We run visitor services in shopping malls and want to bring small orders from the shops to people, with something that also greets them on the way.
We need a wheeled delivery robot of human shape, with a turning head, two arms that only gesture, and three open shelves at its front.

1. Volume: 100 robots a year.
2. Payload: 5 kg on each shelf, in boxes up to 280 x 140 x 150 mm, loaded by hand, with the shelves between 350 and 950 mm above the floor.
3. Size with the arms hanging: 1.3 to 1.65 m high, at most 700 mm wide and 750 mm long. Mass without load: at most 65 kg.
4. It must turn round in a lift, within a circle of 0.9 m, with the arms hanging.
5. Fully loaded, it drives at 0.7 m/s on level floors, climbs ramps of 1:12, stands on them without power, and crosses sills of 10 mm on dry tile.
6. If power fails at 0.7 m/s on a level floor, it stops within 0.3 m, on dry or freshly mopped tile.
7. It works 8 hours on a charge from a 24 V battery, draws at most 300 W in continuous service, and recharges overnight in 10 hours.
8. It uses our floor dock: an infrared beacon and two sprung contacts, 60 mm apart across the robot, which reach 30 mm above the floor and give 5 A.
9. It must notice people, stairs and escalators, and stop when it touches something. It needs a stop button; releasing the button must not start anything.
10. Visitors lean on it and children pull its hands. A push of 100 N at shoulder height, 1.1 m up, must not tip it, and 100 N at a hand must not damage it.
11. Mopping, dust, hair and spilt drinks are daily life. No cable may hang outside.
12. Our workshop must be able to change battery, tyres and drive motors without taking the body apart.

**Design reasoning**

The height and the shelves make this a tall, narrow machine that people push, so I start with weight and floor contact. My mass budget is 50 kg. Adding up the pieces gives an estimate nearer 56 kg, so I calculate with 56 kg empty and 71 kg with 15 kg of goods. On a 1:12 ramp the loaded robot pulls downhill with 71 x 9.81 x 0.083 = 58 N.

**Six wheels that all stay down**

Turning within 0.9 m decides where the driven axle goes. With the axle 100 mm from one end of a 676 mm base, the far edge swings at 576 mm and needs a circle of at least 1.15 m. With the axle in the middle, the bumper's corners sweep 0.77 m. So I put two driven wheels of 160 mm at mid length, 440 mm apart, and a castor near each corner.

Six wheels on a rigid chassis fail at the foot of a ramp. The castors stand 450 mm apart; with the kink halfway, the front ones are 225 / 12 = 19 mm up, and the drive wheels hang 9 mm clear of the floor. Sprung drive wheels would reach down, but their grip would change with travel and the body would sway. Instead, each side has two rockers of 19 mm aluminium plate. The front one carries the front castor and the drive unit, the rear one the other castor, and a roller on the first runs in a slot of the second. The drive wheel can go 14 mm above or below the castors' line and keeps about four tenths of its side's load. Rubber buffers end the travel.

Climbing takes 58 N, rolling at 2 % takes 14 N, and accelerating at 1 m/s² takes 71 N: 143 N in all, or 143 x 0.08 / 2 = 5.7 N m at each wheel. I buy a 100 W, 24 V gear motor with a 20:1 gearbox that is rated for just that, with a peak of 10 N m. At 150 rpm it gives 1.26 m/s. Its spring-applied brake holds 0.25 x 20 = 5 N m, so two wheels hold 125 N against the ramp's 58 N. The wheel's axle has two 6005 bearings of its own in a milled carriage, so the gearbox carries no weight.

**A stiff spine under thin skins**

The heavy things go low. The battery lies on a 3 mm steel bottom plate; boards, drivers and computer stand on an aluminium deck above it. A top deck carries the rack and four slotted profiles of 20 x 40 mm, 778 mm long, up to the shoulders. Only a thin plug plate joins the front two across, so a sideways push of 100 N at the shoulder bends each with about 25 x 0.39 = 10 N m at its ends. Over the 10 mm from the profile's edge to its screws that is 1 kN, which is little for two M6 end screws.

The body's covers carry only themselves and a few light units. At 100 a year, steel moulds for skins this large would be hard to justify, and printing them would be slow. I form them from ABS sheet, which asks for draft and even curves. Column and belly use one tool each for front and back, and the chest's tool also makes the back. Small pieces that must fit a curved skin are printed in nylon powder; arm covers are printed in ASA. Plates and brackets are laser-cut.

The rack is a welded aluminium frame with 6.35 mm sides. Its trays are about 320 x 162 mm inside, with rims at 436, 632 and 828 mm. Each stands 20 mm further back than the one below, which opens the lower ones a little to a hand from above.

**One joint, used three times**

A child pulling a hand sideways with 100 N, 627 mm below the shoulder, makes 63 N m. On the bare 8 mm shaft of a gear motor this would be 63,000 / 50 = 1,260 MPa, so the motor can't carry the arm. A milled housing therefore holds a hollow shaft in two 6004 bearings, 21 mm apart. Each takes 63 / 0.021 = 3 kN, of the 5 kN that it bears. The motor sits beside it and drives through 18 and 54 teeth. The same unit turns the neck, and its 13 mm bore passes the head's cables.

An arm of about 1.5 kg, swung 43 degrees back, needs 1.5 x 9.81 x 0.3 x 0.68 = 3 N m; the shoulder is rated at 5. The head needs a few tenths of a newton metre to get moving; the neck is rated at 2. The elbow has no motor: cork washers under a disc spring hold about 2 N m, and it is set by hand. Inside the arm is a bar of 7075 aluminium. At the lower two screws that hold it to the shaft, the pull gives 61,900 / 208 = 300 MPa, about six tenths of its yield strength.

The forearms overlap the rack's covers in width, so a bent elbow could strike the rack. A Hall switch in each elbow tells when it is straight, and only then may that arm swing forward.

**Power, wiring and senses**

Computer 25 W, sensors 9, screen and lamps 5.5, brakes 5, relays 2.5, converters 9 and driving 25 make 81 W. The 35 Ah pack holds 840 Wh. The loom rises in two tied bundles between the profiles and ends in sockets, so shells and joint units unplug.

A lidar looks out of a slot at the top of the front hatch, ten sensors under the floor plate watch for drops, a depth camera sits behind the visor, and ultrasonic sensors look back. The hollow bumper closes a ribbon switch after 1.2 mm. Two stop buttons are wired in series, one on the back and one on the chest. Each has two channels, and either channel sets the brakes. The chest's button comes off its contact block, which stays on the loom when the shell is taken away. Without its button the block stays closed, so it must give way to a self-monitoring one, which opens then. Even so, the workshop must try this button each time the shell is back on. The drives' relay holds itself in, so it stays dropped until someone gives a command at the screen.

**Assembly and service**

The bottom plate comes first, then the middle deck with its rockers, the boards, and the top deck with the spine. The base shell is lowered over the spine; torso, arms, head and rack follow. The drive units go in last, from below, and come out the same way: six screws for the motor cover and two for the unit. The battery lifts out through the hatch, after four screws in its lid.

**Check against the brief**

The model below doesn't yet have the changes that I call for in this list. The wider and longer stance, the larger castors, the splash guards, filter and hair guards, the contact strips, the side sensors and the chest button's new contact block hold up its release.

- Volume: the processes suit 100 a year; not costed.
- Payload, boxes and loading height: met by size, with 176 mm from a rim to the tray above for boxes of 150; the rack's strength is to be tested.
- Size: met, 1,500 x 596 x 676 mm. Mass: met at an estimated 56 kg, though over my own 50.
- Turning: met at 0.77 m, and at 0.88 m with the base grown to 696 x 750 mm. Arms swung back need more room, so they must hang in a lift.
- Speed and ramp: met by calculation, but the tyres need a friction of about 0.2 to stand on the ramp and 72 / (0.4 x 71 x 9.81) = 0.26 to climb it, still to be measured on a mopped one, and I limit ramps to 0.3 m/s.
- Sills: to be tested. From a standstill I expect less than 10 mm on dry tile, and only about 2 mm on wet, so it needs a run-up. As it may have to start against a sill, larger castors must be worked out.
- Stopping: 0.49 / (2 x 125 / 71) = 0.14 m dry, plus the brakes' reaction. On mopped tile the tyres skid and I estimate 0.24 m. Dry, it is met by calculation, to be tested. Mopped, it isn't shown: 0.3 m takes a friction of at least 0.49 / 0.6 / (0.4 x 9.81) = 0.21, and if tests find less, the tyres must change.
- Running time: met, 840 / 81 = 10 hours; for 8, the joints' motors may take another 24 W. Draw: met at 81 W, with short peaks of 26 A, or 620 W. Recharging: 35 / 5 = 7 hours and some tapering, met only if the robot is switched off meanwhile, and whether staff will do that is still to be asked; awake, it takes about 2 of the 5 A itself.
- Dock: met in height and spacing. The robot's contacts lie 23 mm above the floor and press the dock's down by 7; the bumper passes over them at 34. The square edge of a plain block would meet them 5 mm below their tips, so a ramp behind the robot's contacts starts at 32 mm and leads them down. Sliding onto the dock is to be tested.
- Noticing people and drops: missed at the sides, and to be tested elsewhere. The lidar sees only 52 degrees to each side, and the bumper is a last resort at creeping speed. Ultrasonic sensors must watch the sides too, for people who stand there when it turns. How many it takes to cover the corners that swing out, and where they and their leads go, has to be worked out with the longer base. Stopping on touch: missed above the bumper, as rack, arms and body have no switches. Contact strips must go on all three and stop wheels and joints alike, which takes more ways in the loom and a passage for a lead through each elbow.
- Stop button: met on the back, and releasing either starts nothing; open on the chest until its block monitors itself. Someone in front of the rack can't reach the one on the back, so the second is on the chest, 1.07 m up and 0.2 m behind the bumper's front.
- Tipping: missed. Sideways, the drive wheels carry about four tenths of the weight 220 mm out, and the castors the rest, 166 mm out when they are swivelled inward, so the far wheels lift at 549 x 0.188 / 1.108 = 93 N. Fore and aft I expect it to rock onto its buffers from about 50 N and to tip near 100. The brief leaves some room for a wider track and a longer wheelbase, and both must grow. With every wheel 50 mm further out, the sideways figure becomes 549 x 0.238 / 1.108 = 118 N and the base 696 mm wide. With the base 750 mm long, castors swivelled inward stand 225 + 37 - 24 = 238 mm out, for 118 N fore and aft at most; leaning onto the buffers takes some of that, so the 100 N must still be tested.
- Pull at a hand: the bearings hold by calculation, and so does the arm bar at its lower screws. Across its bore and dowel holes only 15 of its 40 mm are left; the stress there, also under repeated pulls, must be worked out. The joint's mounting, the printed elbow and forearm, and a pull fore and aft, which turns the gear motor back, are to be tested.
- Spills: foam rings seal the rack's posts; to be tested. Mopping, dust and hair: open. The floor plate has gaps round wheels and castors and under the computer, so splash guards, a filter and hair guards are needed. Cables: met. Under the lowest shelf the rack lamp's lead would lie open for about 100 mm, so a printed duct, held by one screw, covers it from the rack's foot to a hole in the rack's side, behind which the lamp's cover hides it.
- Service: met for battery, tyres and motors. The boards are the price: to lift the base shell, rack, torso covers, the brackets behind them and bumper come off first, and the arms, which hang above it, must be moved aside or taken off.

The cut edges of rack, shelves and floor plate are square, so the shop brushes them by hand before coating.

design.py (build123d, millimetres) builds the pieces and their assembly, and ends with product, the parts list, where each made piece names the folder of its shop programs. Its other words: bodies: what moves as one, the first standing still; joins: how the copies of a body hold; joints: a tree, each at 0 in the pose drawn; stops: copies that meet at the end of a range; loops: pins that close a linkage; couples: gears, screws, belts and cables; rolls: how it runs on the floor; cables: drawn only; order: each copy with the way it comes from, and how far; show: about six seconds of the product at work; along: threaded on before the wire is fixed; carries: the load of its use; yearly: how many are made in a year; spec: the ratings, loads, sizes and flows of such a product; drives: what moves each axis; tools: tool points with their payload. Part 1 of 6:

FILE: design.py
"""Mall delivery service robot: a wheeled base, a torso with a turning head and two arms, and a three-shelf rack. The rack side (-y) is the front."""
import functools
import math
from bisect import bisect
from itertools import accumulate

from build123d import *


LOW = (Align.CENTER, Align.CENTER, Align.MIN)
HIGH = (Align.CENTER, Align.CENTER, Align.MAX)
CUT, KEEP = Mode.SUBTRACT, Mode.INTERSECT
CLEAR = {3: 3.4, 4: 4.5, 5: 5.5, 6: 6.6, 8: 9}  # clearance holes, ISO 273
CLINCH_HOLE = {3: 4.2, 4: 5.4}
NUT_H = 3.2  # M4
PILOT = {2.9: 2.3, 3.5: 2.7}  # for thread-forming screws
GLUE = 0.15
THIN, LIGHT, SHEET, PLATE, THICK = 1.52, 1.9, 3.04, 4.76, 6.35  # stock gauges
PRINT_WALL, EASED = 2.5, 0.9
BEARING_FIT = 0.01  # journals are k5
DOWEL, DOWEL_TIGHT, DOWEL_FREE = (4, 12), 3.98, 4.02  # ISO 2338, and its reamed holes
PIN_SLOT = 1  # one round fit places a piece; a further dowel or peg stands in a slot that points at it and is so much longer than wide

# Outer bodies, as rows of (z, half width, half depth, middle y, fullness, rise toward the front)
BASE_Y = -68
BASE_ROWS = ((14, 289, 330, BASE_Y, 4.4, 0), (76, 286, 327, BASE_Y, 4.4, 0), (130, 282, 322, BASE_Y, 4.3, 0.01), (195, 274, 312, -70, 4.1, 0.03), (252, 261, 294, -74, 3.8, 0.055),
             (288, 247, 272, -78, 3.6, 0.065), (311, 228, 246, -80, 3.4, 0.07), (321, 203, 203, -68, 3.2, 0.07), (324, 190, 150, -30, 2.9, 0.06), (329, 180, 118, -6, 2.7, 0.03),
             (340, 174, 105, 0, 2.6, 0), (358, 171, 101, 0, 2.6, 0))
TORSO_ROWS = ((410, 170, 104, 8, 2.7, 0), (440, 180, 112, 8, 2.7, 0), (480, 187, 118, 8, 2.8, 0), (560, 187, 123, 8, 2.8, 0), (650, 185, 128, 8, 2.8, 0), (800, 183, 138, 8, 3, 0),
              (925, 183, 153, 8, 3.3, 0), (1040, 183, 170, 8, 3.3, 0), (1110, 182, 173, 8, 3.3, 0), (1154, 177, 167, 8, 3.3, 0), (1197, 162, 144, 8, 3.3, -0.02),
              (1226, 147, 108, 8, 3.2, -0.04), (1241, 136, 66, 8, 3, -0.05), (1245, 116, 26, 8, 2.8, -0.05))  # the front half; the back is the same
TORSO_DRAFT = 3

# Base shell, hatch and bumper
BASE_WALL, SKIRT_Z, BASE_TOP = 3.5, 35, 341
HATCH_LOW, HATCH_HIGH, HATCH_HALF, HATCH_R, HATCH_GAP = 102, 268, (125, 108), 30, 0.7
SLOT_H, SLOT_HALF, WINDOW_Y, WINDOW_T = 11, (32, 36), -366, 3
LIDAR_Y, LIDAR_BASE, LIDAR_HEAD, LIDAR_PCD, LIDAR_SHELF = -344, (39, 22), (35, 13), 28, 3  # right behind the window, it sees 52 degrees to each side; base and head as (width, height)
LIDAR_Z = HATCH_HIGH - SLOT_H / 2 - LIDAR_HEAD[1] / 2 - LIDAR_BASE[1]
PORT_H, PORT_HALF, PORT_Z = 22, (56, 45), 113
PORT_USB_X, PORT_USB = (-29, 9), (15, 8)  # USB type A
PORT_JACKS = ((-43, 3.2, 2), (-16, 3.2, 2), (-6, 4.4, 3.9), (22, 3.2, 2), (31, 7, 2.5))  # lamps, reset and 3.5 mm jack as (x, d, height of the part's axis over its board)
DROP_SENSOR, DROP_SENSOR_AT, DROP_SENSOR_BOSS = (7, 16), (43, -386, 114), (10.4, 8)  # from the last port it sees the floor 360 ahead of the front castors; what lies behind the port
PORT_BOARD, PORT_BOARD_Y, PORT_BOARD_Z, PORT_BOARD_HOLES = (104, 30), -371, 108, ((-47, 10), (47, 10))
PORT_ROOM = (13.5, 2)  # for the board's parts above its seat, and their leads below
HATCH_MAGNETS = ((85, -384, 116), (72, -360, 256))
MAGNET_D, MAGNET_H, HATCH_FRAME_T = 6, 3, 3.4
DOOR_OPENING, DOOR_OPENING_Z = (220, 80), 236  # at the back, for computer, drivers and control board
DOOR, DOOR_AT, DOOR_TILT, DOOR_WALL, DOOR_SCREWS, INSERT = (250, 126), (218, 238), 32, 2.8, (235, 64), (4, 3)
GRILLE_Y, GRILLE_Z, GRILLE_PITCH, GRILLE_HOLE, SPEAKER_X = -20, 112, 8, 4, 274
SONAR_X, SONAR_Z, SONAR_D, SONAR_L, SONAR_HOLE = (-110, 0, 110), 150, 20.2, 24, 20.5
DOCK_RECEIVER_Z, JACK_AT, JACK_HOLE = 100, (60, 100), 12.2  # at the back, over the dock's contacts; the socket is for a plug-in charger
BUMPER_LOW, BUMPER_HIGH, BUMPER_A, BUMPER_B, BUMPER_N, BUMPER_SEAM = 34, 73, 298, 338, 4.4, 118
BUMPER_LEAN = 2  # its lower lip stands out by this, and meets a wall first
BUMPER_LIP, BUMPER_RIB = 3, 12.4  # it is hollow: its face hangs from the top lip and from a rib at each screw, and swings in onto the ribbon switch
BUMPER_SCREW_Z, BUMPER_SCREW_X, BUMPER_SCREW_Y, BUMPER_SEAT, BUMPER_SPOT = 53, (93, 144), 58, 2.5, 9.4  # the screws' heads lie 4.8 behind the lower lip
BUMPER_BUSH, BUMPER_BUSH_FLANGE, BUMPER_BUSH_BORE, BUMPER_HOLE = (6, 6), (9, 1), 4.2, 6.4
RIBBON_LOW, RIBBON_H, RIBBON_T, RIBBON_GAP, LEAD_HOLE = 37, 9, 5, 0.4, 8  # ribbon switch behind the bumper, shut when pressed in by 0.8; the hole passes its plug
SKIRT_BRACKET_W, SKIRT_BRACKET_FOOT, SKIRT_BRACKET_TOP, SKIRT_BRACKET_HOLE, SKIRT_DRAFT, SKIRT_SETTING = 20, 34, 66, 23, 3, 2  # each is set to the formed shell, from below
SKIRT_BRACKET_INSET = BASE_WALL + 0.2

# Chassis
PLATE_Z, PLATE_SIZE, PLATE_R = SKIRT_Z, (552, 634), 150
PLATE_TOP = PLATE_Z + SHEET
DECK_Z, DECK_HALF, DECK_Y, DECK_R = 185, 230, (-235, 205), (15, 75)
DECK_TOP = DECK_Z + PLATE
FOOT_Z, POST_L, POST_HOLE = 343, 44, 18
TOP_DECK_TOP = FOOT_Z - POST_L
TOP_DECK_Z = TOP_DECK_TOP - THICK
PILLAR_D, PILLAR_THREAD = 15.875, 19
LOWER_PILLARS = [(s * x, y) for s in (1, -1) for x, y in ((128, -220), (132, -164), (212, 48), (120, 92), (45, 192))]
UPPER_PILLARS = [(s * 135, y) for s in (1, -1) for y in (-190, BASE_Y, 50)]
DRIVE_OPENING_X, DRIVE_OPENING_L, MOTOR_OPENING_L = (146, 245), 168, 76  # each drive unit drops out through the bottom plate
MOTOR_COVER, MOTOR_COVER_SCREWS = (288, 112), [(x, t * 47) for x in (-120, 0, 120) for t in (1, -1)]
BATTERY, BATTERY_Y, BATTERY_PLAY, BATTERY_PAD, BATTERY_MAT = (180, 190, 88), -248, 0.8, 4, 2  # 24 V, 35 Ah: 7 x 11 cells of size 18650
BATTERY_SOCKET, BATTERY_SOCKET_Y, BATTERY_POLES = (16, 8, 9), -86, 7.2  # XT60, on top, just behind the hatch
TRAY_W, TRAY_L = BATTERY[0] + BATTERY_PLAY + 2 * THIN, BATTERY[1] + BATTERY_PLAY + 2 * THIN
TRAY_H = THIN + BATTERY_MAT + BATTERY[2] + BATTERY_PAD
PAD_SQUEEZE = 2
TRAY_END, TRAY_FLANGE, TRAY_STUDS, LID_SCREWS = 26, 18, (100, 140), (TRAY_W + 20, 130)
CONTACT_Y, CONTACT_PITCH, CONTACT, CONTACT_BLOCK, CONTACT_SCREWS = 222, 60, (40, 30), (116, 38, 10), 16
CONTACT_RAMP = (34, 3)  # leads the dock's contacts down: its end, from the middle of the robot's contacts, and its thickness there
FLOOR_SENSOR, FLOOR_SENSOR_TILT, FLOOR_SENSOR_SCREWS, FLOOR_LEAD_HOLE = (24, 18, 11), 25, 32, 12  # each looks out under the bumper, from 5 degrees up to 55 down, for drops and low obstacles
FLOOR_SENSORS_AT = ((108, 206, 145), (258, 54, 90), (258, -190, 90), (108, -342, 35), (55, -364, 15))  # from the back to the front as (x, y, turn outward): one on each side of every castor
CONNECTOR_L, CONNECTOR_H, CONNECTOR_PITCH, CONNECTOR_EAR, CONNECTOR_PLUG = 18, 10, 3, (8, 2), 10
SHELL_WAYS, CONSOLE_WAYS, JOINT_WAYS = 18, 16, 14  # they part the loom from base shell, back and joint units, and none fits another
LEAD_SOCKET, LEAD_PLUG, LEAD_PLUG_Z, RACK_SOCKET_AT = (10, 6.5, 7), (8, 4.5, 9), 2, (150, -220)  # for the rack's lamp, behind the hatch, and for each elbow switch
SHELL_CONNECTOR_AT = (100, 186)  # just behind the service door
CHARGE_CABLE = 5  # two cores of 0.75 mm2, from the charging socket to the power board
BOARD, BOARD_HOLES, BOARD_T, STANDOFF_L = (150, 80), (140, 70), 1.6, 12
POWER_BOARD_Y, CONTROL_BOARD_Y, BOARD_Z = -102, -6, DECK_Z + STANDOFF_L
COMPUTER, COMPUTER_Y, COMPUTER_HOLES = (150, 110, 48), 122, (164, 80)
DRIVER, DRIVER_AT, DRIVER_HOLES = (56, 86, 30), (176, 124), 96
DECK_CABLE_HOLES, DECK_GROMMET = [(s * 98, y) for s in (1, -1) for y in (-125, 10)], (35, 29)  # hole and bore

WHEEL_D, WHEEL_W, TRACK = 160, 40, 440
CASTOR_X, CASTOR_Y, CASTOR_Z, CASTOR_BOLTS = 190, (-296, 154), 100, (48, 48)
CASTORS = [(s * CASTOR_X, y) for s in (1, -1) for y in CASTOR_Y]
CASTOR_ROOM, CASTOR_SWING = 131, (5, 11)  # the front and rear castors move so far each way as their rockers tilt
CASTOR_PAD, CASTOR_PAD_HOLE = (64, 12.7), 40
ROCKER_Z, ROCKER_T, ROCKER_W, ROCKER_NOSE, ROCKER_TAPER = CASTOR_Z + CASTOR_PAD[1], 19.05, 68, 14, (16, 40)  # the taper's ends, from the pivot
ROCKER_X = (CASTOR_X - ROCKER_W / 2, CASTOR_X + ROCKER_W / 2)
ROCKER_RANGE = 3.5  # the drive wheel goes 14 above and below the castors' line; the foot of a 1:12 ramp takes 9.3
PIVOT_Y, PIVOT_Z, PIVOT_D, PIVOT_L, PIVOT_THREAD = (-202, 108), ROCKER_Z + ROCKER_T / 2, 12, 79.8, 18  # the pin is a little short, so that its screws clamp the bracket's legs
PIVOTS = [(s * CASTOR_X, y) for s in (1, -1) for y in PIVOT_Y]
PIVOT_BRACKET, PIVOT_BRACKET_TIP, PIVOT_BEND, PIVOT_STUDS = (80, 56), 14, 6, (28, 32)
LINK_X, LINK_Y, LINK_END, LINK_GAP, ROLLER = ROCKER_X[0] + ROCKER_NOSE + 1, 8, 10, 4, (12, 12)
LINK_SLOT_W, LINK_SLOT_PAST = ROLLER[0] + 0.1, 3
STOP_POST_L, STOP_POST_THREAD, BUFFER_Y = 25, 15, (-75, 35)  # a buffer on the front rocker ends the drive wheel's rise, and one under the rear rocker its fall

# Drive unit; z runs outward along the axle from the gearbox's face
DRIVE_X, CARRIAGE = 150, (124, 2 * ROCKER_Z - WHEEL_D, 44)
GEARBOX, GEARBOX_PILOT, GEARBOX_PCD, GEARBOX_SHAFT, GEARBOX_SHAFT_L = 60, 50, 70, 14, 30  # 60 mm planetary gearbox flange
DRIVE_LENGTHS, BRAKE_D = (52, 58, 25, 12), 52  # gearbox, motor, brake and encoder
WHEEL_BEARING, WHEEL_SEAT_Z, WHEEL_SHOULDER_D = (25, 47, 12), 8, 42  # 6005
WHEEL_SPACER_L, SPACER_PLAY = CARRIAGE[2] - WHEEL_SEAT_Z - 2 * WHEEL_BEARING[2], 0.1
MOTOR_SCREW_Z, MOTOR_SCREW_BORE = 36, 9.5
WHEEL_CAP_SCREWS, WHEEL_CAP_THREAD = (62, 20), 10
PILOT_DEPTH, PILOT_PLAY = 3.5, 0.5  # the gearbox is centred by its shaft in the axle, so that the two don't strain each other
MOUNT_Z, MOUNT_SCREWS, MOUNT_DOWELS, MOUNT_DOWEL_HOLE = 22, 100, 72, 8  # two M8 screws from below hold it to its rocker, and the rocker's two dowels set the wheel straight
AXLE_END, AXLE_COLLAR, AXLE_FLANGE, AXLE_PILOT, WHEEL_PCD, WHEEL_WEB = 4, (30, 52), (56, 60), (24, 65), 42, 8  # (diameter, z of its outer face)
KEYWAY_W, KEYWAY_TO, KEY_Z = 5, 9.3, 17  # DIN 6885 for a 14 mm shaft
SHAFT_PLAY = 0.01

# Spine
UPRIGHT, UPRIGHT_AT, UPRIGHT_CORE, UPRIGHT_THREAD = (20, 40), (80, 45), 5, 16  # 20 x 40 profile with 6 mm slots
UPRIGHT_SLOT = ((3.1, 0), (3.1, 1.6), (5.5, 1.6), (5.5, 3.4), (3.1, 5.8))  # (half width, depth)
UPRIGHT_SCREWS = [(s * UPRIGHT_AT[0], t * (UPRIGHT_AT[1] + k)) for s in (1, -1) for t in (1, -1) for k in (-10, 10)]
SHELL_BRACKET_Y, SHELL_BRACKET_H, SHELL_BRACKET_TIP = 68, 28, 144
LOOM_D, TIE, TIE_HEAD, TIE_HOLE = 15, (3.6, 1.2), (4.6, 6.4, 6.2), 5  # the loom rises in two bundles, tied to the shell brackets
LOOM_X = UPRIGHT_AT[0] + UPRIGHT[0] / 2 - LOOM_D / 2
SHOULDER_DECK_HALF, SHOULDER_DECK_Y = 163, 80
PLUG_PLATE, PLUG_PLATE_Z, JOINT_SOCKET_X = (180, 28), 1000, (47, -47, 0)  # across the front uprights: the loom ends here, in a socket for each shoulder and the neck

# Joint unit of neck and shoulders; z runs along the axis from the housing's front, the servo lies at +x
HOUSING_X, HOUSING_W, HOUSING_T, HOUSING_WALL = (-50, 68), 56, 36, 4
JOINT_BEARING, JOINT_SEAT, JOINT_SHOULDER_D, SERVO_POCKET = (20, 42, 12), 33, 38, 37  # 6004: 100 N sideways at the hand is 3 kN on each, of the 5 that it bears
JOINT_SPACER_L, JOINT_SPACER_BORE, JOINT_INNER_SPACER_D = JOINT_SEAT - 2 * JOINT_BEARING[2], 29, 27  # the outer spacer keeps the inner one near the axis until the shaft is in
HOUSING_FRONT_HOLES, HOUSING_SIDE_HOLES, HOUSING_THREAD = ((-42, -18), (-42, 18), (60, -21), (60, 21)), (-24, 24), 10
JOINT_CAP, JOINT_CAP_PCD = 46, 49
MODULE, GEAR_TEETH, PINION_TEETH, BACKLASH = 1.25, 54, 18, 0.12
CENTRES = MODULE * (GEAR_TEETH + PINION_TEETH) / 2
GEAR_Z, GEAR_W, GEAR_PCD, PINION_HUB, PINION_Z, PINION_SCREW_Z = 10, 6, 40, 16, (3, 9.5, 16.5), 6.2
STOP_R, STOP_PIN, STOP_PIN_TOP, STOP_PIN_FIT, STOP_NOTCH, STOP_PLATE_D = 30, (8, 24), 8, 0.02, 8.4, 64  # for 100 N at the hand
SMALL_THREAD, SIDE_THREAD, NOSE_THREAD, NOSE_DOWEL_HOLE = 7, 9, 11, 8  # depths
SHAFT_BORE, SHAFT_TAIL, SHAFT_COLLAR, SHAFT_FLANGE, NOSE, NOSE_PILOT, NOSE_PCD = 13, (17, -HOUSING_T - 18), (25, 7), 48, (32, 54), (16, 3), 24  # the bore passes a USB-C plug
NOSE_PILOT_PLAY = 0.3  # the dowels place the arm, so the pilot stands clear in its bore
NECK_RANGE, SHOULDER_RANGE = 45, (-40, 12)  # forward, the arms end a finger's width short of the rack
NECK_STOPS, SHOULDER_STOPS = (-50, 50), (-45, 14)
ENCODER_Z, READER_HOLES = -HOUSING_T - 0.2, ((-37.57, -14), (-37.57, 14))

# Torso
SHELL_WALL, SHELL_GAP, SEAM = 3, 0.3, 0.4
BELLY_INSET = SHELL_WALL + SHELL_GAP
PANEL_INSET = BELLY_INSET + SHELL_WALL + 0.2
WAIST_Z, WAIST_KNEE, WAIST_END, WAIST_R = 975, -108, (20, 757), 35
BELLY_Z, PANEL_Z, PANEL_Y = (436, 990), (585, 966), -55
PANEL_OPENING, PANEL_ARCH, PANEL_R = ((142, 600), (155, 936)), 950, 42
NECKLINE, NECKLINE_HALF, NECKLINE_R, NECKLINE_TILT = (0, -158, 1154), 108, 68, 45
CHEST_HOLE, PANEL_HOLE_X, PANEL_HOLE_Z, SHELL_HOLE, BOSS_D = (113, 1111), 134, (925, 660), 9, 23
SHOULDER_Z, SLEEVE_X, SLEEVE_FLARE = 1108, 189, ((195, 80), (170, 89.5), (140, 118))  # an arc through (x, radius)
RING_R, RING_W = (77.4, 83), 11.3
SADDLE_Z, SADDLE_R, COLLAR_HALF, COLLAR_LOW, COLLAR_CONE, COLLAR_POST_X = 1200, 170, 116, 1146, (52, 1228), 90
NECK_D, NECK_FLOOR, COLLAR_WALL = 96, 8, 2.5
COLUMN_ROWS = ((330, 175, 112, 8, 2.6, 0), (350, 173, 110, 8, 2.6, 0), (400, 170, 106, 8, 2.6, 0), (470, 169, 101, 8, 2.6, 0))
TRIM, TRIM_W, TRIM_H, COLUMN_TOP = (174, 105), 12, 6, 450
CONSOLE, CONSOLE_Z, CONSOLE_Y, CONSOLE_RIM, CONSOLE_FACE = (212, 88), 1046, 172, 6, 2  # on the back
SCREEN, SCREEN_X, STOP_AT, BUTTONS_AT = (124, 76, 12), 34, (-70, 16), ((-83, -27), (-57, -27))  # power and brake release
FRONT_STOP_Z = 1070  # the second stop button, on the chest; in the back, the console's window takes in its hole
CONSOLE_CONNECTOR_AT = (-34, -8, -20)
SLACK_Z = 800  # the console's leads hang in loops down to here, so that the back can be held off and unplugged

# Arms; z runs up the arm, x outward
ARM_X, ARM_LEAN, UPPER_ARM = 223, 3, 278
ARM_W, ARM_ROWS, BARREL_R, ARM_SCREW_Z = 43, ((-36, 68, 18), (-72, 68, 18), (-245, 50, 13), (-UPPER_ARM, 48, 10)), 30, -46  # (z, depth, corner)
DOME_R, DOME_X = 70, -23
BAR_HEAD, BAR_W, BAR_WAIST = (40, 44), 28, -230
FORK_W, FORK_R, FORK_LOW, FORK_FLOOR, FORK_HUB, CAP_D = 70, 42, -52, 25.5, (20, 27.5), 64
FRICTION_D, FRICTION_T, SPRING_SQUEEZE, ELBOW_RANGE = 50, 1.5, 0.2, 60  # 235 N on two cork faces hold 2 N m
ELBOW_SWITCH, ELBOW_SWITCH_AT, FORK_ROOF = (5, 20), (12, 10, -25.5), -BARREL_R - 5  # a Hall switch over a magnet in the fork tells that the elbow is straight
SHAFT_GROMMET_BORE, SHAFT_GROMMET_SHANK, SHAFT_GROMMET_HEAD = 3, (SHAFT_BORE + 0.3, 6), (15, 5)  # leads the switch's cable out of the shoulder's shaft
ARM_SOCKET_AT = (11, -26)  # the switch's lead ends here, under the dome; the plug passes the shaft's bore
FOREARM_ROWS = ((FORK_LOW, 0, 67, 81, 27), (-120, 2, 69, 86, 30), (-190, 4, 71, 88, 32), (-260, 3, 69, 81, 31), (-340, 1, 57, 60, 26))  # (z, middle x, width, depth, corner)
HAND_ROWS = ((-195, -6, 42, 58, 20), (-270, -6, 49, 62, 22), (-320, -11, 42, 54, 19), (-342, -14, 34, 42, 16), (-349, -15, 24, 30, 11))
CUFF_Z, CUFF_SLANT, CUFF_T, WRIST_HOLES = -240, 60, 8, ((0, 20), (-26, 4), (26, 4))  # a vent and two pegs as (place, d)
HOUSING_FRONT = ARM_X - THICK / 2 - NOSE[1]
SHOULDER_DECK_TOP = SHOULDER_Z - HOUSING_W / 2
NECK_DECK_Z = SHOULDER_Z + HOUSING_W / 2
UPRIGHT_L = SHOULDER_DECK_TOP - SHEET - TOP_DECK_TOP

# Head, about its centre
HEAD_Z, HEAD_R, CROWN_R, EAR_R, HEAD_HALF, EAR_X, HEAD_WALL, HEAD_SEAM = 1381, 119, 235, 95.5, 173, 127, 2.5, 0.2
VISOR_TILT, VISOR_HALF, VISOR_REACH, VISOR_ARC, VISOR_CORNERS, VISOR_GAP, VISOR_SEAT = 27, 98, 104, 200, (46, 14), 0.2, 61  # the flat seat that it is glued to
EAR_HOLES, EAR_LAMP = [(s * 42, t * 53) for s in (1, -1) for t in (1, -1)], (56, 8, 55)  # lamp: radius, width, half angle
EAR_GAP, EAR_RIM = 0.4, 80.8
EAR_LED_Z, LED_D = 52, 5
EYE_X, EYE_Z, FACE_Y, FACE_T, FACE = 53, 28, -58, 3, (208, 140)
FRAME_Z, FRAME_W, NECK_BOSSES, NECK_HOLE = -73, 60, (68, 38), NECK_D + 1
EYE_BOARD, EYE_BOARD_HOLES, EYE_BOARD_GAP = (166, 48), (156, 38), 8
CAMERA, CAMERA_Z, CAMERA_HOLES = (90, 25, 25), -26, 78
CAMERA_TILT = 14  # downward, as far as the visor's edge allows

# Rack
RACK_HALF, FOOT_Y, FOOT_TOP, FOOT_BEND, SIDE_W, SIDE_TOP_W, SIDE_KNEE = 176, -254, 378, 10, 100, 200, (680, 752)
SHELF_Z, SHELF_PITCH, SHELF_Y, SHELF_STEP, SHELF = 436, 196, -342, 20, (324, 166, 20)
RACK_TOP = SHELF_Z + 2 * SHELF_PITCH + 1
RACK_POSTS = [(s * x, y) for s in (1, -1) for x, y in ((54, -278), (54, -222), (143, -222))]
RACK_WASHER, RACK_NUT_H, RACK_BOLT_RISE = (12, 6.4, 1.6), 5.2, 12  # the inner four screws lie on washers; the outer two stand proud, each over a nut that clamps the foot
RAIL, RAIL_LEG, RAIL_FLANGE, RAIL_SCREWS, RAIL_SCREW_Z, SHELF_STUDS = (28, 168, 24), 6.5, 3, 44, -14, (300, 90)
SHELF_STUD_HOLE = 5.5  # takes up what bending, welding and coating leave
GUSSET_X = (102, 137)
COVER_Z, COVER_X, COVER_INSET, COVER_WALL, COVER_DRAFT, COVER_EDGE, COVER_BLOCK_Z = (398, 823), 200, 2, 2, 4, 6, (480, 668)
LAMP_Z, LAMP_PCD, LAMP_COUNT, LAMP_D, LAMP_BOARD, LAMP_HOLES, LAMP_GAP = 752, 72, 12, 11, 88, 36, 6
RACK_CABLE, RACK_GROMMET = (118, -250), (10, 3)  # the holes pass the lamp's plug, and slit grommets close them round its lead
LAMP_DUCT, LAMP_DUCT_SCREW_X = (20, 2, 3), 98  # width, wall, and thickness under the screw
SEAL, SEAL_Z = (32, 15.5, 13), 333  # closed-cell rings between the shell and the rack's foot keep spilt drinks out

# Plugs on the boards
POWER_PLUGS = {"battery": (63, -18), "right driver": (66, 5), "left driver": (56, 5), "right brake": (10, 17), "left brake": (-2, 17), "control": (-44, 30), "computer": (-22, 8),
               "status": (-18, -21), "console": (14, -34), "dock": (-60, -24), "jack": (-60, -34)}
CONTROL_PLUGS = {"left driver": (-58, 34), "left floor": (-43, 34), "shell": (4, 33), "computer": (28, 34), "right floor": (43, 34), "right driver": (58, 34),
                 "left servo": (-36, 24), "neck servo": (0, 24), "right servo": (36, 24), "left encoder": (-36, -24), "neck encoder": (0, -24), "right encoder": (36, -24),
                 "left elbow": (-49, -24), "right elbow": (49, -24), "status": (-52, -34), "eyes": (-30, -34), "power": (-8, -34), "lamp": (28, -34)}
MAIN_FUSE_AT, MAIN_FUSE_PEG = (50, -33), 2.4
PORT_PLUG, EYE_PLUG, EAR_PLUG, LAMP_PLUG = (26, 9), (0, -14), (18, -14), (0, -14)

# Swivel castor, 75 mm, bought
CASTOR_D = 75  # wheel diameter
CASTOR_W = 25  # tread width
CASTOR_H = CASTOR_Z  # total height, floor to plate top
CASTOR_PL = 60  # plate length
CASTOR_PW = 60  # plate width
CASTOR_PT = 2  # plate thickness
CASTOR_HX = CASTOR_BOLTS[0]  # bolt holes apart, along the plate's length
CASTOR_HY = CASTOR_BOLTS[1]  # bolt holes apart, along its width
CASTOR_HOLE = 6.2  # bolt hole
CASTOR_OFF = 24  # axle behind the swivel axis
CASTOR_HUB = 28  # hub length, between the fork's legs
CASTOR_AXLE = 6  # axle bolt
CASTOR_T = 2  # fork sheet thickness
CASTOR_RACE = 40  # diameter of the swivel bearing
CASTOR_RH = 8  # height of the swivel bearing

# Shoulder screw ISO 7379, 8 x 16, M6, bought
LINK_SCREW_D = 8  # shoulder diameter, h8
LINK_SCREW_L = 16  # shoulder length, +0.25 / 0
LINK_SCREW_M = 6  # thread, major diameter
LINK_SCREW_PITCH = 1  # thread pitch
LINK_SCREW_B = 11  # thread length below the shoulder, neck included
LINK_SCREW_NECK = 4.58  # neck diameter between thread and shoulder
LINK_SCREW_NECKW = 2.6  # neck length, without thread
LINK_SCREW_RELIEF = 2  # grinding relief under the head, where the shoulder doesn't guide
LINK_SCREW_HEAD = 13  # head diameter
LINK_SCREW_K = 5.5  # head height
LINK_SCREW_HEX = 4  # hexagon socket, across flats
LINK_SCREW_SOCKET = 3.3  # socket depth

# Planetary gear motor, 36 mm, bought
SERVO_D = 36  # gearbox diameter
SERVO_MOTOR = 35.8  # motor diameter
SERVO_GEAR = 39.5  # gearbox length, longer with each stage
SERVO_CAN = 57  # motor length behind it
SERVO_ENC = 14  # encoder's length behind the motor, without its plug; 0 without one
SERVO_SHAFT = 8  # shaft diameter
SERVO_FLAT = 7  # shaft thickness at the flat
SERVO_CUT = 15  # length of the flat
SERVO_E = 20  # shaft length from the front face
SERVO_BOSS = 22  # centring boss diameter
SERVO_BH = 2.5  # centring boss height
SERVO_PCD = 28  # bolt circle
SERVO_N = 4  # tapped holes
SERVO_MS = 3  # thread of the holes
SERVO_DEEP = 7  # depth of the holes

# Magnetic encoder, bought
ENCODER_D = 40.74  # ring diameter over its magnetic rim
ENCODER_BORE = SHAFT_TAIL[0]  # bore, H7
ENCODER_WIDE = 10  # width of the magnetic rim
ENCODER_HUB = 27  # hub diameter
ENCODER_TALL = 18  # ring height with its hub
ENCODER_SET = 4  # set screws, two at 90 degrees
ENCODER_VERNIER = 63  # poles on a second track, by which the reader knows its place in the turn; 0 if incremental
ENCODER_GAP = 0.2  # air gap as drawn
ENCODER_RL = 35  # reader length, along the rim
ENCODER_RH = 25  # reader depth, away from the ring
ENCODER_RT = 10  # reader thickness, along the shaft
ENCODER_RS = 28  # between the reader's two M3 screws
ENCODER_RX = 17  # from the reader's sensing face to its screws
ENCODER_CABLE = 4.5  # cable diameter

# Flanged bush 12 x 14 x 15, bought
GUIDE_BUSH_BORE = 12  # shaft diameter
GUIDE_BUSH_OD = 14  # housing bore
GUIDE_BUSH_L = 15  # length in all, flange included
GUIDE_BUSH_FLANGE = 20  # flange diameter
GUIDE_BUSH_T = 1  # flange thickness
GUIDE_BUSH_CH = 0.8  # length of the lead-in outside

# Flanged bush 6 x 8 x 10, bought
ELBOW_BUSH_BORE = 6  # shaft diameter
ELBOW_BUSH_OD = 8  # housing bore
ELBOW_BUSH_L = 10  # length in all, flange included
ELBOW_BUSH_FLANGE = 12  # flange diameter
ELBOW_BUSH_T = 1  # flange thickness
ELBOW_BUSH_CH = 0.5  # length of the lead-in outside

# Hammer nut M5, for a 6 mm slot, bought
SLOT_NUT_THREAD = 5  # thread diameter
SLOT_NUT_L = 10  # length of the hammer head, across the groove
SLOT_NUT_W = 5.8  # width of the head, which passes the opening
SLOT_NUT_B = 3.1  # thickness under the lips
SLOT_NUT_BEVEL = 1  # bevel at the head's lower ends
SLOT_NUT_RIB = 1.3  # height of the neck that stands in the opening

# Circlip DIN 471, 20, bought
CLIP20_T = 1.2  # ring thickness
CLIP20_LUG = 4  # height of the lugs, across the ring
CLIP20_B = 2.6  # ring's width opposite the gap
CLIP20_HOLE = 2  # plier holes
CLIP20_WIDE = 4  # width of a lug, along the ring
CLIP20_GROOVE = 19  # groove diameter
CLIP20_GAP = 3.6  # gap between the lugs, fitted

# Circlip DIN 471, 25, bought
CLIP25_T = 1.2  # ring thickness
CLIP25_LUG = 4.4  # height of the lugs, across the ring
CLIP25_B = 3  # ring's width opposite the gap
CLIP25_HOLE = 2  # plier holes
CLIP25_WIDE = 4  # width of a lug, along the ring
CLIP25_GROOVE = 23.9  # groove diameter
CLIP25_GAP = 4.2  # gap between the lugs, fitted

# Key DIN 6885 A, bought
KEY_B = 5  # width
KEY_H = 5  # height
KEY_L = 20  # length over the round ends
KEY_CHAMFER = 0.3  # chamfer of the long edges

# Disc spring DIN 2093 B 12.5, bought
DISC_SPRING_OD = 12.5  # outside
DISC_SPRING_ID = 6.2  # inside
DISC_SPRING_T = 0.5  # thickness
DISC_SPRING_L0 = 0.85  # height, unloaded
DISC_SPRING_H0 = 0.35  # height of the cone, travel to flat

# Large washer ISO 7093 M6, bought
LARGE_WASHER_HOLE = 6.4  # hole
LARGE_WASHER_D = 18  # outer diameter
LARGE_WASHER_T = 1.6  # thickness

# Rubber buffer 20 x 20, bought
BUFFER_D = 20  # diameter
BUFFER_H = 20  # height over the plates, without studs
BUFFER_THREAD = 6  # thread, major diameter
BUFFER_PLATE = 2  # thickness of the plates
BUFFER_LOW_STUD = [18]  # stud below the lower plate, none in kind C
BUFFER_LOW_NUT = []  # depth of the tapped hole in the lower plate, none in kinds A and B
BUFFER_TOP_STUD = []  # stud above the upper plate, none in kinds B and C
BUFFER_TOP_NUT = [6]  # depth of the tapped hole in the upper plate, none in kind A

# Crimp ring terminal M4, bought
RING_TERMINAL_HOLE = 4.3  # hole in the ring
RING_TERMINAL_B = 8  # ring's outer diameter
RING_TERMINAL_T = 0.75  # ring thickness
RING_TERMINAL_F = 7  # from the stud's axis to the sleeve
RING_TERMINAL_H = 10  # sleeve length
RING_TERMINAL_BARREL = 3.3  # barrel's outer diameter; its bore is BARREL - 2 T
RING_TERMINAL_BARRELL = 4.8  # barrel length
RING_TERMINAL_SLEEVE = 4.3  # sleeve diameter before crimping

# Loudspeaker, bought
SPEAKER_D = 57  # outside diameter
SPEAKER_H = 17  # depth over all
SPEAKER_RIM = 3.5  # width of the gasket on the rim
SPEAKER_RIM_H = 1  # gasket thickness
SPEAKER_TRAY = 9  # basket depth, rim to floor
SPEAKER_FLOOR = 45  # diameter of the basket's floor
SPEAKER_CUP = 29  # magnet cup diameter
SPEAKER_VENT = 6  # vents in the floor

# Emergency stop, 22 mm, bought
STOP_D = 22  # threaded body in the hole
STOP_COLLAR = 29.5  # collar diameter
STOP_COLLAR_H = 11  # collar height
STOP_HEAD = 40  # mushroom head diameter
STOP_HEAD_H = 19  # head height
STOP_RISE = 39  # head's top above the panel, without a key
STOP_TRAVEL = 5  # travel to the latch
STOP_KEY_D = 0  # lock barrel in the head, 0 for twist release
STOP_PANEL = 2  # panel thickness that it is drawn for
STOP_MAX_PANEL = 5  # thickest panel
STOP_NUT = 29  # fixing ring diameter
STOP_NUT_H = 6  # fixing ring height
STOP_DEEP = 47  # depth behind the panel's front, without solder tabs
STOP_BLOCK_W = 10  # width of one contact block
STOP_BLOCK_L = 38  # length of the contact blocks
STOP_BLOCKS = 2  # contact blocks side by side
STOP_SCREW = 5.5  # head of a terminal screw, turned from behind (0: solder tabs)
STOP_TERM_W = 0  # solder tab's width (0: screw terminals)
STOP_TERM_T = 0  # solder tab's thickness
STOP_TERM_L = 0  # solder tab's length

# Push button, 16 mm, bought
BUTTON_BARREL = 16  # barrel thread, major diameter
BUTTON_HEAD = 18  # head diameter
BUTTON_HEAD_H = 2  # head height
BUTTON_BUTTON = 12  # button diameter
BUTTON_RAISE = 0.3  # how far the button stands above the head
BUTTON_TRAVEL = 2.5  # button travel
BUTTON_THREAD_L = 15  # threaded length behind the panel's front
BUTTON_DEPTH = 26  # depth behind the panel's front, without the tabs
BUTTON_TABS = [[-4.0, 0], [0, 0], [4.0, 0], [0, -4.0], [0, 4.0]]  # tabs' places, x and y
BUTTON_TAB_L = 7  # tab length
BUTTON_NUT = 18  # nut across flats
BUTTON_PANEL = 2  # panel thickness for which the nut is drawn
BUTTON_RING = [14.4]  # diameter of the light ring, on lit sizes

# Flange nut M4, bought
FLANGE_NUT_D = 4  # thread, major diameter
FLANGE_NUT_S = 7  # across flats
FLANGE_NUT_M = 4.6  # height with the flange
FLANGE_NUT_DC = 10  # flange diameter
FLANGE_NUT_EDGE = 0.8  # flange thickness at its edge

# DC barrel socket 5.5 x 2.5 for a panel, bought
JACK_PIN = 2.45  # centre pin
JACK_MOUTH = 6.3  # opening for the plug
JACK_FLANGE = 13.8  # flange diameter
JACK_FLANGE_H = 2  # flange height
JACK_NECK = 12  # major diameter of the neck's thread
JACK_FLATS = 11  # across the neck's two flats
JACK_LEN = 14  # neck length behind the panel's front
JACK_DEEP = 10  # depth that the plug enters
JACK_PANEL = BASE_WALL + 0.05  # panel thickness as drawn
JACK_NUT = 14  # nut, across flats
JACK_NUT_H = 4.3  # nut height
JACK_TAGS = [[0, 0], [0, -4], [0, 4]]  # solder tags, as [x, y]: centre pin, sleeve, switch
JACK_TAG = [2.2, 0.4, 4.5]  # tag: width, thickness, length


def evened(rows, step):
    """Rows at even steps, on curves that pass through the given ones and never overshoot them."""
    steps = [math.hypot(b[0] - a[0], max(abs(b[1] - a[1]), abs(b[2] - a[2]))) for a, b in zip(rows, rows[1:])]
    rates = [[(v - u) / h for u, v in zip(a, b)] for a, b, h in zip(rows, rows[1:], steps)]
    slopes = [rates[0], *([2 * p * q / (p + q) if p * q > 0 else 0 for p, q in zip(a, b)] for a, b in zip(rates, rates[1:])), rates[-1]]
    out, count = [], round(sum(steps) / step)
    for i in range(count + 1):
        s, k = i * sum(steps) / count, 0
        while k < len(steps) - 1 and s > steps[k]:
            s, k = s - steps[k], k + 1
        t, h = s / steps[k], steps[k]
        out.append([(1 + 2 * t) * (1 - t) ** 2 * a + t * (1 - t) ** 2 * h * p + t * t * (3 - 2 * t) * b + t * t * (t - 1) * h * q for a, b, p, q in zip(rows[k], rows[k + 1], slopes[k], slopes[k + 1])])
    return out


def front_line(row, draft=0, count=20):
    """Points along the front half of a row's outline, from +x to -x; its sides lean in by the draft."""
    z, a, b, y, n, rise = row
    lean = math.tan(math.radians(draft)) * b
    turns = [k * math.pi / 400 for k in range(401)]
    depths = [math.sin(t) ** (2 / n) if 0 < k < 400 else 0 for k, t in enumerate(turns)]
    fine = [((a - lean * d) * math.copysign(abs(math.cos(t)) ** (2 / n), math.cos(t)), d) for t, d in zip(turns, depths)]
    run = [0, *accumulate(math.hypot((q[0] - p[0]) / a, q[1] - p[1]) for p, q in zip(fine, fine[1:]))]
    spots = [(bisect(run, s := run[-1] * k / count) - 1, s) for k in range(1, count)]
    between = [[u + (v - u) * (s - run[i]) / (run[i + 1] - run[i]) for u, v in zip(fine[i], fine[i + 1])] for i, s in spots]
    return [Vector(x, y - b * d, z + rise * b * d) for x, d in (fine[0], *between, fine[-1])]


@functools.cache
def skin(rows, inset=0, half=False, draft=0):
    """The smooth solid through the rows, or the one that lies inset inside it. A half is the front alone, closed at its top."""
    rows = evened(rows, 18)
    fronts = [front_line(row, draft) for row in rows]
    backs = [[Vector(-p.X, 2 * row[3] - p.Y, 2 * row[0] - p.Z) for p in line] for row, line in zip(rows, fronts)]
    lean, last, wires = math.tan(math.radians(draft)), len(rows) - 1, []
    for k, row in enumerate(rows):
        edges = []
        for turn, lines in ((1, fronts),) if half else ((1, fronts), (-1, backs)):
            line, points = lines[k], []
            ends = [Vector(-lean, -1, row[5]).normalized() * turn, Vector(-lean, 1, -row[5]).normalized() * turn]
            for i, along in enumerate([ends[0], *(q - p for p, q in zip(line, line[2:])), ends[1]]):
                along = Vector(0, along.Y, along.Z) if i in (0, len(line) - 1) else along
                inward = along.cross(lines[min(k + 1, last)][i] - lines[max(k - 1, 0)][i]).normalized()
                if half and k == last:
                    inward = Vector(0, -row[5], -1).normalized()
                elif k in (0, last):
                    inward = Vector(inward.X, inward.Y, 0) / (1 - inward.Z**2)
                points.append(line[i] + inward * inset)
            edges.append(Edge.make_spline(points, [way * (points[1] - points[0]).length for way in ends], parameters=list(range(len(points))), scale=False))
        wires.append(Wire([*edges, Edge.make_line(points[-1], points[0])] if half else edges))
    return Solid.make_loft(wires)


def base_skin(inset=0):
    return skin(BASE_ROWS, inset)


def torso_skin(inset=0):
    return skin(TORSO_ROWS, inset, True, TORSO_DRAFT)


def oval(a, b, y, n, z):
    """A full oval of half width a and half depth b about y, lying at z."""
    front = front_line((z, a, b, y, n, 0))
    step = (front[1] - front[0]).length
    halves = ((front, step), ([Vector(-p.X, 2 * y - p.Y, z) for p in front], -step))
    return Face(Wire([Edge.make_spline(line, [Vector(0, -way, 0), Vector(0, way, 0)], parameters=list(range(len(line))), scale=False) for line, way in halves]))


def block(x, y, z):
    """The box between three pairs of limits."""
    return Solid.make_box(x[1] - x[0], y[1] - y[0], z[1] - z[0], Plane((x[0], y[0], z[0])))


def strip(points, thickness, radius):
    """The section of a bent sheet whose middle runs through the points, with bends of that inside radius."""
    points = [Vector(p) for p in points]
    ways = [(q - p).normalized() for p, q in zip(points, points[1:])]
    lefts = [Vector(-w.Y, w.X) for w in ways]
    mitres = [lefts[0], *((p + q) / (1 + p.dot(q)) for p, q in zip(lefts, lefts[1:])), lefts[-1]]
    with BuildSketch() as section:
        with BuildLine():
            Polyline(*(p - m * thickness / 2 for p, m in zip(points, mitres)), *[p + m * thickness / 2 for p, m in zip(points, mitres)][::-1], close=True)
        make_face()
        for point, mitre, before, after in zip(points[1:], mitres[1:], ways, ways[1:]):
            inside = math.copysign(thickness / 2, before.cross(after).Z)
            fillet(section.vertices().sort_by_distance(point - mitre * inside)[0], radius + thickness)
            fillet(section.vertices().sort_by_distance(point + mitre * inside)[0], radius)
    return section.sketch


def rounded(points, radius):
    """A polygon with round corners."""
    with BuildSketch() as outline:
        with BuildLine():
            Polyline(*points, close=True)
        make_face()
        fillet(outline.vertices(), radius)
    return outline.sketch


def trapezium(low, high, halves, radius, grow=0):
    return rounded([(-halves[0] - grow, low - grow), (halves[0] + grow, low - grow), (halves[1] + grow, high + grow), (-halves[1] - grow, high + grow)], radius + grow)


def turned(profile):
    """The body of revolution about z of (radius, z) corners."""
    with BuildPart() as body:
        with BuildSketch(Plane.XZ):
            with BuildLine():
                Polyline(*profile, close=True)
            make_face()
        revolve(axis=Axis.Z)
    return body.part


def tube(outside, inside, length):
    return turned([(inside / 2, 0), (outside / 2, 0), (outside / 2, length), (inside / 2, length)])


def grid(size, at=(0, 0)):
    return [(at[0] + s * size[0] / 2, at[1] + t * size[1] / 2) for s in (1, -1) for t in (1, -1)]


def circle_of(pcd, count, start=0):
    return [(pcd / 2 * math.cos(a), pcd / 2 * math.sin(a)) for a in (math.radians(start + 360 * k / count) for k in range(count))]


def facing(point, way):
    """The place at a point whose z points that way."""
    return Plane(point, z_dir=way).location


def base_row(z):
    """The base's row at a height of its skirt."""
    a, b = next((p, q) for p, q in zip(evened(BASE_ROWS, 2), evened(BASE_ROWS, 2)[1:]) if q[0] >= z)
    return [u + (v - u) * (z - a[0]) / (b[0] - a[0]) for u, v in zip(a, b)]

def bumper_stations():
    """Where each bumper screw passes the skirt: z points outward, square to it."""
    _, a, b, _, n, _ = base_row(BUMPER_SCREW_Z)
    quarter = [*((x, b * (1 - (x / a) ** n) ** (1 / n)) for x in BUMPER_SCREW_X), (a * (1 - (BUMPER_SCREW_Y / b) ** n) ** (1 / n), BUMPER_SCREW_Y)]
    planes = []
    for s, t in ((1, -1), (-1, -1), (-1, 1), (1, 1)):
        for x, y in quarter:
            out = Vector(s * (x / a) ** (n - 1) / a, t * (y / b) ** (n - 1) / b).normalized() + Vector(0, 0, math.tan(math.radians(SKIRT_DRAFT)))
            planes.append(Plane((s * x, BASE_Y + t * y, BUMPER_SCREW_Z), Vector(0, 0, 1).cross(out), out))
    return planes


STATIONS = bumper_stations()
GRILLE = [(GRILLE_Y + GRILLE_PITCH * (i + j / 2), GRILLE_Z + GRILLE_PITCH * j * math.sqrt(3) / 2) for i in range(-3, 4) for j in range(-3, 4) if abs(i + j) <= 3]
BUMPER_BUSHES = [station.offset(-SKIRT_BRACKET_INSET) for station in STATIONS]
SKIRT_BRACKETS = [Plane((p.origin.X, p.origin.Y, PLATE_TOP), (-p.z_dir.X, -p.z_dir.Y, 0), (0, 0, 1)).location for p in BUMPER_BUSHES]
RISE_STOPS, FALL_STOPS = ([(s * (DRIVE_X + MOUNT_Z), y) for s in (1, -1)] for y in BUFFER_Y)
FLOOR_SENSORS = [Pos(s * x, y) * Rot(0, 0, s * turn) for s in (1, -1) for x, y, turn in FLOOR_SENSORS_AT]
FLOOR_SENSOR_EARS = [(s * FLOOR_SENSOR_SCREWS / 2, 0) for s in (1, -1)]
CONNECTOR_W = {ways: CONNECTOR_PITCH * ways / 2 + 4 for ways in (SHELL_WAYS, CONSOLE_WAYS, JOINT_WAYS)}
CONNECTOR_EARS = {ways: [(s * (width / 2 + 5), 0) for s in (1, -1)] for ways, width in CONNECTOR_W.items()}
DROP_SENSOR_PLACE = facing(DROP_SENSOR_AT, Vector(0, 1, 0).rotate(Axis.X, FLOOR_SENSOR_TILT))
SERVO_SCREWS = [(CENTRES + x, y) for x, y in circle_of(28, 4, 45)]
HOUSING_SCREWS = [(s * (HOUSING_FRONT - HOUSING_T / 2), y) for s in (1, -1) for y in HOUSING_SIDE_HOLES]
NECKLINE_PLANE = Plane(NECKLINE, (1, 0, 0), (0, -math.sin(math.radians(NECKLINE_TILT)), math.cos(math.radians(NECKLINE_TILT))))
VISOR_PLANE = Plane((0, 0, 0), (1, 0, 0), (0, -math.cos(math.radians(VISOR_TILT)), math.sin(math.radians(VISOR_TILT))))
CUFF_PLANE = Plane((0, 0, CUFF_Z), (0, 1, 0), (math.sin(math.radians(CUFF_SLANT)), 0, math.cos(math.radians(CUFF_SLANT))))
CONSOLE_PLANE = Plane((0, -CONSOLE_Y, CONSOLE_Z), (1, 0, 0), (0, -1, 0))
CONSOLE_CONNECTOR = Pos(CONSOLE_CONNECTOR_AT) * Rot(0, 0, -90) * Rot(0, 180, 0)
CAMERA_PLANE = Plane((0, FACE_Y + FACE_T + CAMERA[1] / 2 * math.sin(math.radians(CAMERA_TILT)), CAMERA_Z), (1, 0, 0), Vector(0, -1, 0).rotate(Axis.X, CAMERA_TILT))
DOOR_PLANE = Plane((0, *DOOR_AT), (-1, 0, 0), (0, math.cos(math.radians(DOOR_TILT)), math.sin(math.radians(DOOR_TILT))))


# Base shell, hatch and bumper

def hatch_outline(grow=0):
    return trapezium(HATCH_LOW, HATCH_HIGH, HATCH_HALF, HATCH_R, grow)


def slot_outline(grow=0):
    return trapezium(HATCH_HIGH - SLOT_H, HATCH_HIGH, SLOT_HALF, 2, grow)


def through_front(outline):
    """An outline, seen from the front, drawn through the base's front wall."""
    return Solid.extrude(Plane.XZ.offset(320) * outline.face(), (0, -100, 0))


def door_opening():
    with BuildSketch(Plane.XZ.offset(-150)) as outline:
        with Locations((0, DOOR_OPENING_Z)):
            RectangleRounded(*DOOR_OPENING, 14)
    return outline.sketch


def on_rear_wall(line):
    """Where a line meets the back of the shell; z points outward."""
    return facing(*max(base_skin().find_intersection_points(line), key=lambda hit: hit[0].Y))


@functools.cache
def door_fixings():
    return [on_rear_wall(Axis(DOOR_PLANE.from_local_coords(point), DOOR_PLANE.z_dir)) for point in grid(DOOR_SCREWS)]


@functools.cache
def jack_place():
    return on_rear_wall(Axis((JACK_AT[0], 0, JACK_AT[1]), (0, 1, 0)))


def make_base_shell():
    with BuildPart() as shell:
        add(base_skin())
        add(block((-400, 400), (-500, 400), (SKIRT_Z, BASE_TOP)), mode=KEEP)
        add(base_skin(BASE_WALL), mode=CUT)
        with BuildPart(mode=CUT):
            add(through_front(hatch_outline()))
            extrude(door_opening(), 150, dir=(0, 1, 0))
            with Locations(*door_fixings()):
                Cylinder(INSERT[0] / 2, 20)
            with Locations(*STATIONS):
                Cylinder(BUMPER_HOLE / 2, 20)
            with Locations(*[facing((s * BASE_ROWS[2][1], y, z), (1, 0, 0)) for s in (1, -1) for y, z in GRILLE]):
                Cylinder(GRILLE_HOLE / 2, 24)
            with Locations(*[facing((x, 245, z), (0, 1, 0)) for x, z in (*((x, SONAR_Z) for x in SONAR_X), (0, DOCK_RECEIVER_Z))]):
                Cylinder(SONAR_HOLE / 2, 40)
            with Locations(jack_place()):
                Cylinder(JACK_HOLE / 2, 20)
            with Locations(*[facing((0, BASE_Y + t * BASE_ROWS[1][2], RIBBON_LOW + RIBBON_H / 2), (0, 1, 0)) for t in (1, -1)]):
                Cylinder(LEAD_HOLE / 2, 20)
            with Locations(*[(x, y, FOOT_Z) for x, y in RACK_POSTS]):
                Cylinder(POST_HOLE / 2, 60)
            with Locations((*RACK_CABLE, FOOT_Z)):
                Cylinder(RACK_GROMMET[0] / 2, 60)
    return shell.part


def door_outline():
    with BuildSketch() as outline:
        RectangleRounded(*DOOR, 24)
    return outline.sketch


def door_blank(depth):
    """The service door's wall down to that depth, before it is trimmed; z runs out through its middle."""
    return DOOR_PLANE.to_local_coords(base_skin(-GLUE - DOOR_WALL) & DOOR_PLANE * block((-200, 200), (-200, 200), (-depth, 20))) - DOOR_PLANE.to_local_coords(base_skin(-GLUE))


def make_service_door():
    with BuildPart() as door:
        add(door_blank(28))
        extrude(door_outline(), 40, both=True, mode=KEEP)
        with Locations(*[DOOR_PLANE.location.inverse() * place for place in door_fixings()]):
            Cylinder(CLEAR[3] / 2, 20, mode=CUT)
    return door.part


def magnet_places():
    return [facing((s * x, y, z), (0, -1, 0)) for x, y, z in HATCH_MAGNETS for s in (1, -1)]


def make_hatch():
    with BuildSketch() as outline:
        add(hatch_outline(-HATCH_GAP))
        add(slot_outline(0.3), mode=CUT)
        add(trapezium(HATCH_LOW - PORT_H, HATCH_LOW + PORT_H, (2 * PORT_HALF[0] - PORT_HALF[1], PORT_HALF[1]), 6), mode=CUT)
    with BuildPart() as hatch:
        add(through_front(outline.sketch))
        add(base_skin(PRINT_WALL + 1), mode=CUT)
        with Locations(*magnet_places()):
            Cylinder(MAGNET_D / 2 + 1.5, 25, align=LOW)
            Cylinder(MAGNET_D / 2 + 0.05, MAGNET_H, align=LOW, mode=CUT)
        add(base_skin(), mode=KEEP)
    return hatch.part


def make_hatch_frame():
    """Glued behind the opening: the hatch's ledge, the port wall, and the seats of window, lidar, magnets, port board and drop sensor."""
    with BuildPart() as frame:
        add(through_front(hatch_outline(12)))
        add(base_skin(BASE_WALL + GLUE + HATCH_FRAME_T), mode=CUT)
        add(through_front(trapezium(HATCH_LOW + 28, HATCH_HIGH - 22, (HATCH_HALF[0] - 16, HATCH_HALF[1] - 10), 16)), mode=CUT)
        add(block((-SLOT_HALF[1] - 4, SLOT_HALF[1] + 4), (-400, WINDOW_Y + WINDOW_T), (HATCH_HIGH - SLOT_H - 3, HATCH_HIGH + 3)))
        add(through_front(slot_outline(GLUE)), mode=CUT)
        cradle = LIDAR_BASE[0] / 2 + 0.3
        add(block((-cradle - 5, cradle + 5), (-400, LIDAR_Y + cradle), (LIDAR_Z - LIDAR_SHELF, LIDAR_Z + LIDAR_BASE[1])))
        add(block((-cradle, cradle), (LIDAR_Y - cradle, 0), (LIDAR_Z, HATCH_HIGH - SLOT_H / 2)), mode=CUT)
        with Locations((0, LIDAR_Y, LIDAR_Z)):
            Cylinder(LIDAR_HEAD[0] / 2 + 1, LIDAR_BASE[1] + LIDAR_HEAD[1] + 1, align=LOW, mode=CUT)
            with PolarLocations(LIDAR_PCD / 2, 3, -90):
                Cylinder(CLEAR[3] / 2, LIDAR_SHELF, align=HIGH, mode=CUT)
        with Locations(*[place * Pos(0, 0, -MAGNET_H - 2) for place in magnet_places()]):
            Cylinder(MAGNET_D / 2 + 4, 30, align=LOW)
        with Locations(*magnet_places()):
            Cylinder(MAGNET_D / 2 + 1.9, 30, align=LOW, mode=CUT)
            Cylinder(MAGNET_D / 2 + 0.05, MAGNET_H, align=HIGH, mode=CUT)
        for x, y in PORT_BOARD_HOLES:
            add(block((x - 4, x + 4), (-400, PORT_BOARD_Y + y + 4), (PORT_BOARD_Z - 11, PORT_BOARD_Z)))
            with Locations((x, PORT_BOARD_Y + y, PORT_BOARD_Z)):
                Cylinder(PILOT[2.9] / 2, 11, align=HIGH, mode=CUT)
        half, edge = PORT_BOARD[0] / 2 + 0.5, PORT_BOARD_Y - PORT_BOARD[1] / 2 - 0.5
        add(block((-half, half), (edge, PORT_BOARD_Y), (PORT_BOARD_Z, PORT_BOARD_Z + PORT_ROOM[0])), mode=CUT)  # thins the wall, so that plugs go fully home
        add(block((-PORT_BOARD_HOLES[1][0], PORT_BOARD_HOLES[1][0]), (edge, PORT_BOARD_Y), (PORT_BOARD_Z - PORT_ROOM[1], PORT_BOARD_Z)), mode=CUT)
        with BuildSketch(Plane.XZ.offset(380)):
            with Locations(*[(x, PORT_Z) for x in PORT_USB_X]):
                RectangleRounded(*PORT_USB, 1)
            for x, d, height in PORT_JACKS:
                with Locations((x, PORT_BOARD_Z + BOARD_T + height)):
                    Circle(d / 2)
        extrude(amount=20, mode=CUT)
        with Locations(DROP_SENSOR_PLACE):
            Cylinder(DROP_SENSOR_BOSS[0] / 2, 2 * DROP_SENSOR_BOSS[1])
            Cylinder(DROP_SENSOR[0] / 2 + GLUE, 2 * DROP_SENSOR[1], mode=CUT)
        add(block((-half, half), (edge, PORT_BOARD_Y), (PORT_BOARD_Z, PORT_BOARD_Z + BOARD_T + 0.3)), mode=CUT)
        add(base_skin(BASE_WALL + GLUE), mode=KEEP)
    return frame.part


def make_lidar_window():
    with BuildPart() as window:
        add(slot_outline().moved(Pos(0, -HATCH_HIGH)))
        extrude(amount=WINDOW_T)
    return window.part


def bumper_outside():
    with BuildPart() as band:
        for low, high, slim in ((BUMPER_LOW, BUMPER_LOW + 2, (1.5, 0)), (BUMPER_LOW + 2, BUMPER_HIGH - 2.5, (0, BUMPER_LEAN)), (BUMPER_HIGH - 2.5, BUMPER_HIGH, (BUMPER_LEAN, BUMPER_LEAN + 2.5))):
            loft([oval(BUMPER_A - s, BUMPER_B - s, BASE_Y, BUMPER_N, z) for z, s in zip((low, high), slim)], ruled=True)
    return band.part


def bumper_hollow():
    """The room behind the bumper's face: upright past the ribbon switch, then leaning in with the face, and open below."""
    a, b = (v + RIBBON_T + RIBBON_GAP for v in base_row(RIBBON_LOW)[1:3])
    knee, top = RIBBON_LOW + RIBBON_H + 1, BUMPER_HIGH - BUMPER_LIP
    lean = BUMPER_LEAN * (top - knee) / (top - BUMPER_LOW)
    with BuildPart() as room:
        loft([oval(a - slim, b - slim, BASE_Y, BUMPER_N, z) for z, slim in ((BUMPER_LOW - 5, 0), (knee, 0), (top, lean))], ruled=True)
        with BuildSketch(*[station.offset(-5) for station in STATIONS]):
            Circle(BUMPER_RIB / 2)
            Rectangle(BUMPER_RIB, BUMPER_HIGH - BUMPER_SCREW_Z, align=(Align.CENTER, Align.MIN))
        extrude(amount=20, mode=CUT)
    return room.part


BUMPER_LIMITS = {"middle": ((-BUMPER_SEAM + 0.5, BUMPER_SEAM - 0.5), (-500, BASE_Y)), "right": ((BUMPER_SEAM + 0.5, 400), (-500, BASE_Y - 0.5)), "left": ((-400, -BUMPER_SEAM - 0.5), (-500, BASE_Y - 0.5))}


def bumper(which):
    with BuildPart() as segment:
        add(bumper_outside())
        add(block(*BUMPER_LIMITS[which], (0, 100)), mode=KEEP)
        add(base_skin(-0.05), mode=CUT)
        add(bumper_hollow(), mode=CUT)
        with Locations(*[station.offset(BUMPER_SEAT + 10) for station in STATIONS]):
            CounterBoreHole(BUMPER_HOLE / 2, BUMPER_SPOT / 2, 10, 20)
    return segment.part


def make_middle_bumper():
    return bumper("middle")


def make_right_bumper():
    return bumper("right")


def make_left_bumper():
    return bumper("left")


def bumper_bush_profile():
    """From the end on the skirt bracket to the flange's outer face."""
    (d, length), (flange, t) = BUMPER_BUSH, BUMPER_BUSH_FLANGE
    return [(d / 2 - 0.3, 0), (d / 2, 0.3), (d / 2, length), (flange / 2, length), (flange / 2, length + t)]


def make_bumper_bush():
    profile = bumper_bush_profile()
    return turned([(BUMPER_BUSH_BORE / 2, 0), *profile, (BUMPER_BUSH_BORE / 2, profile[-1][1])])
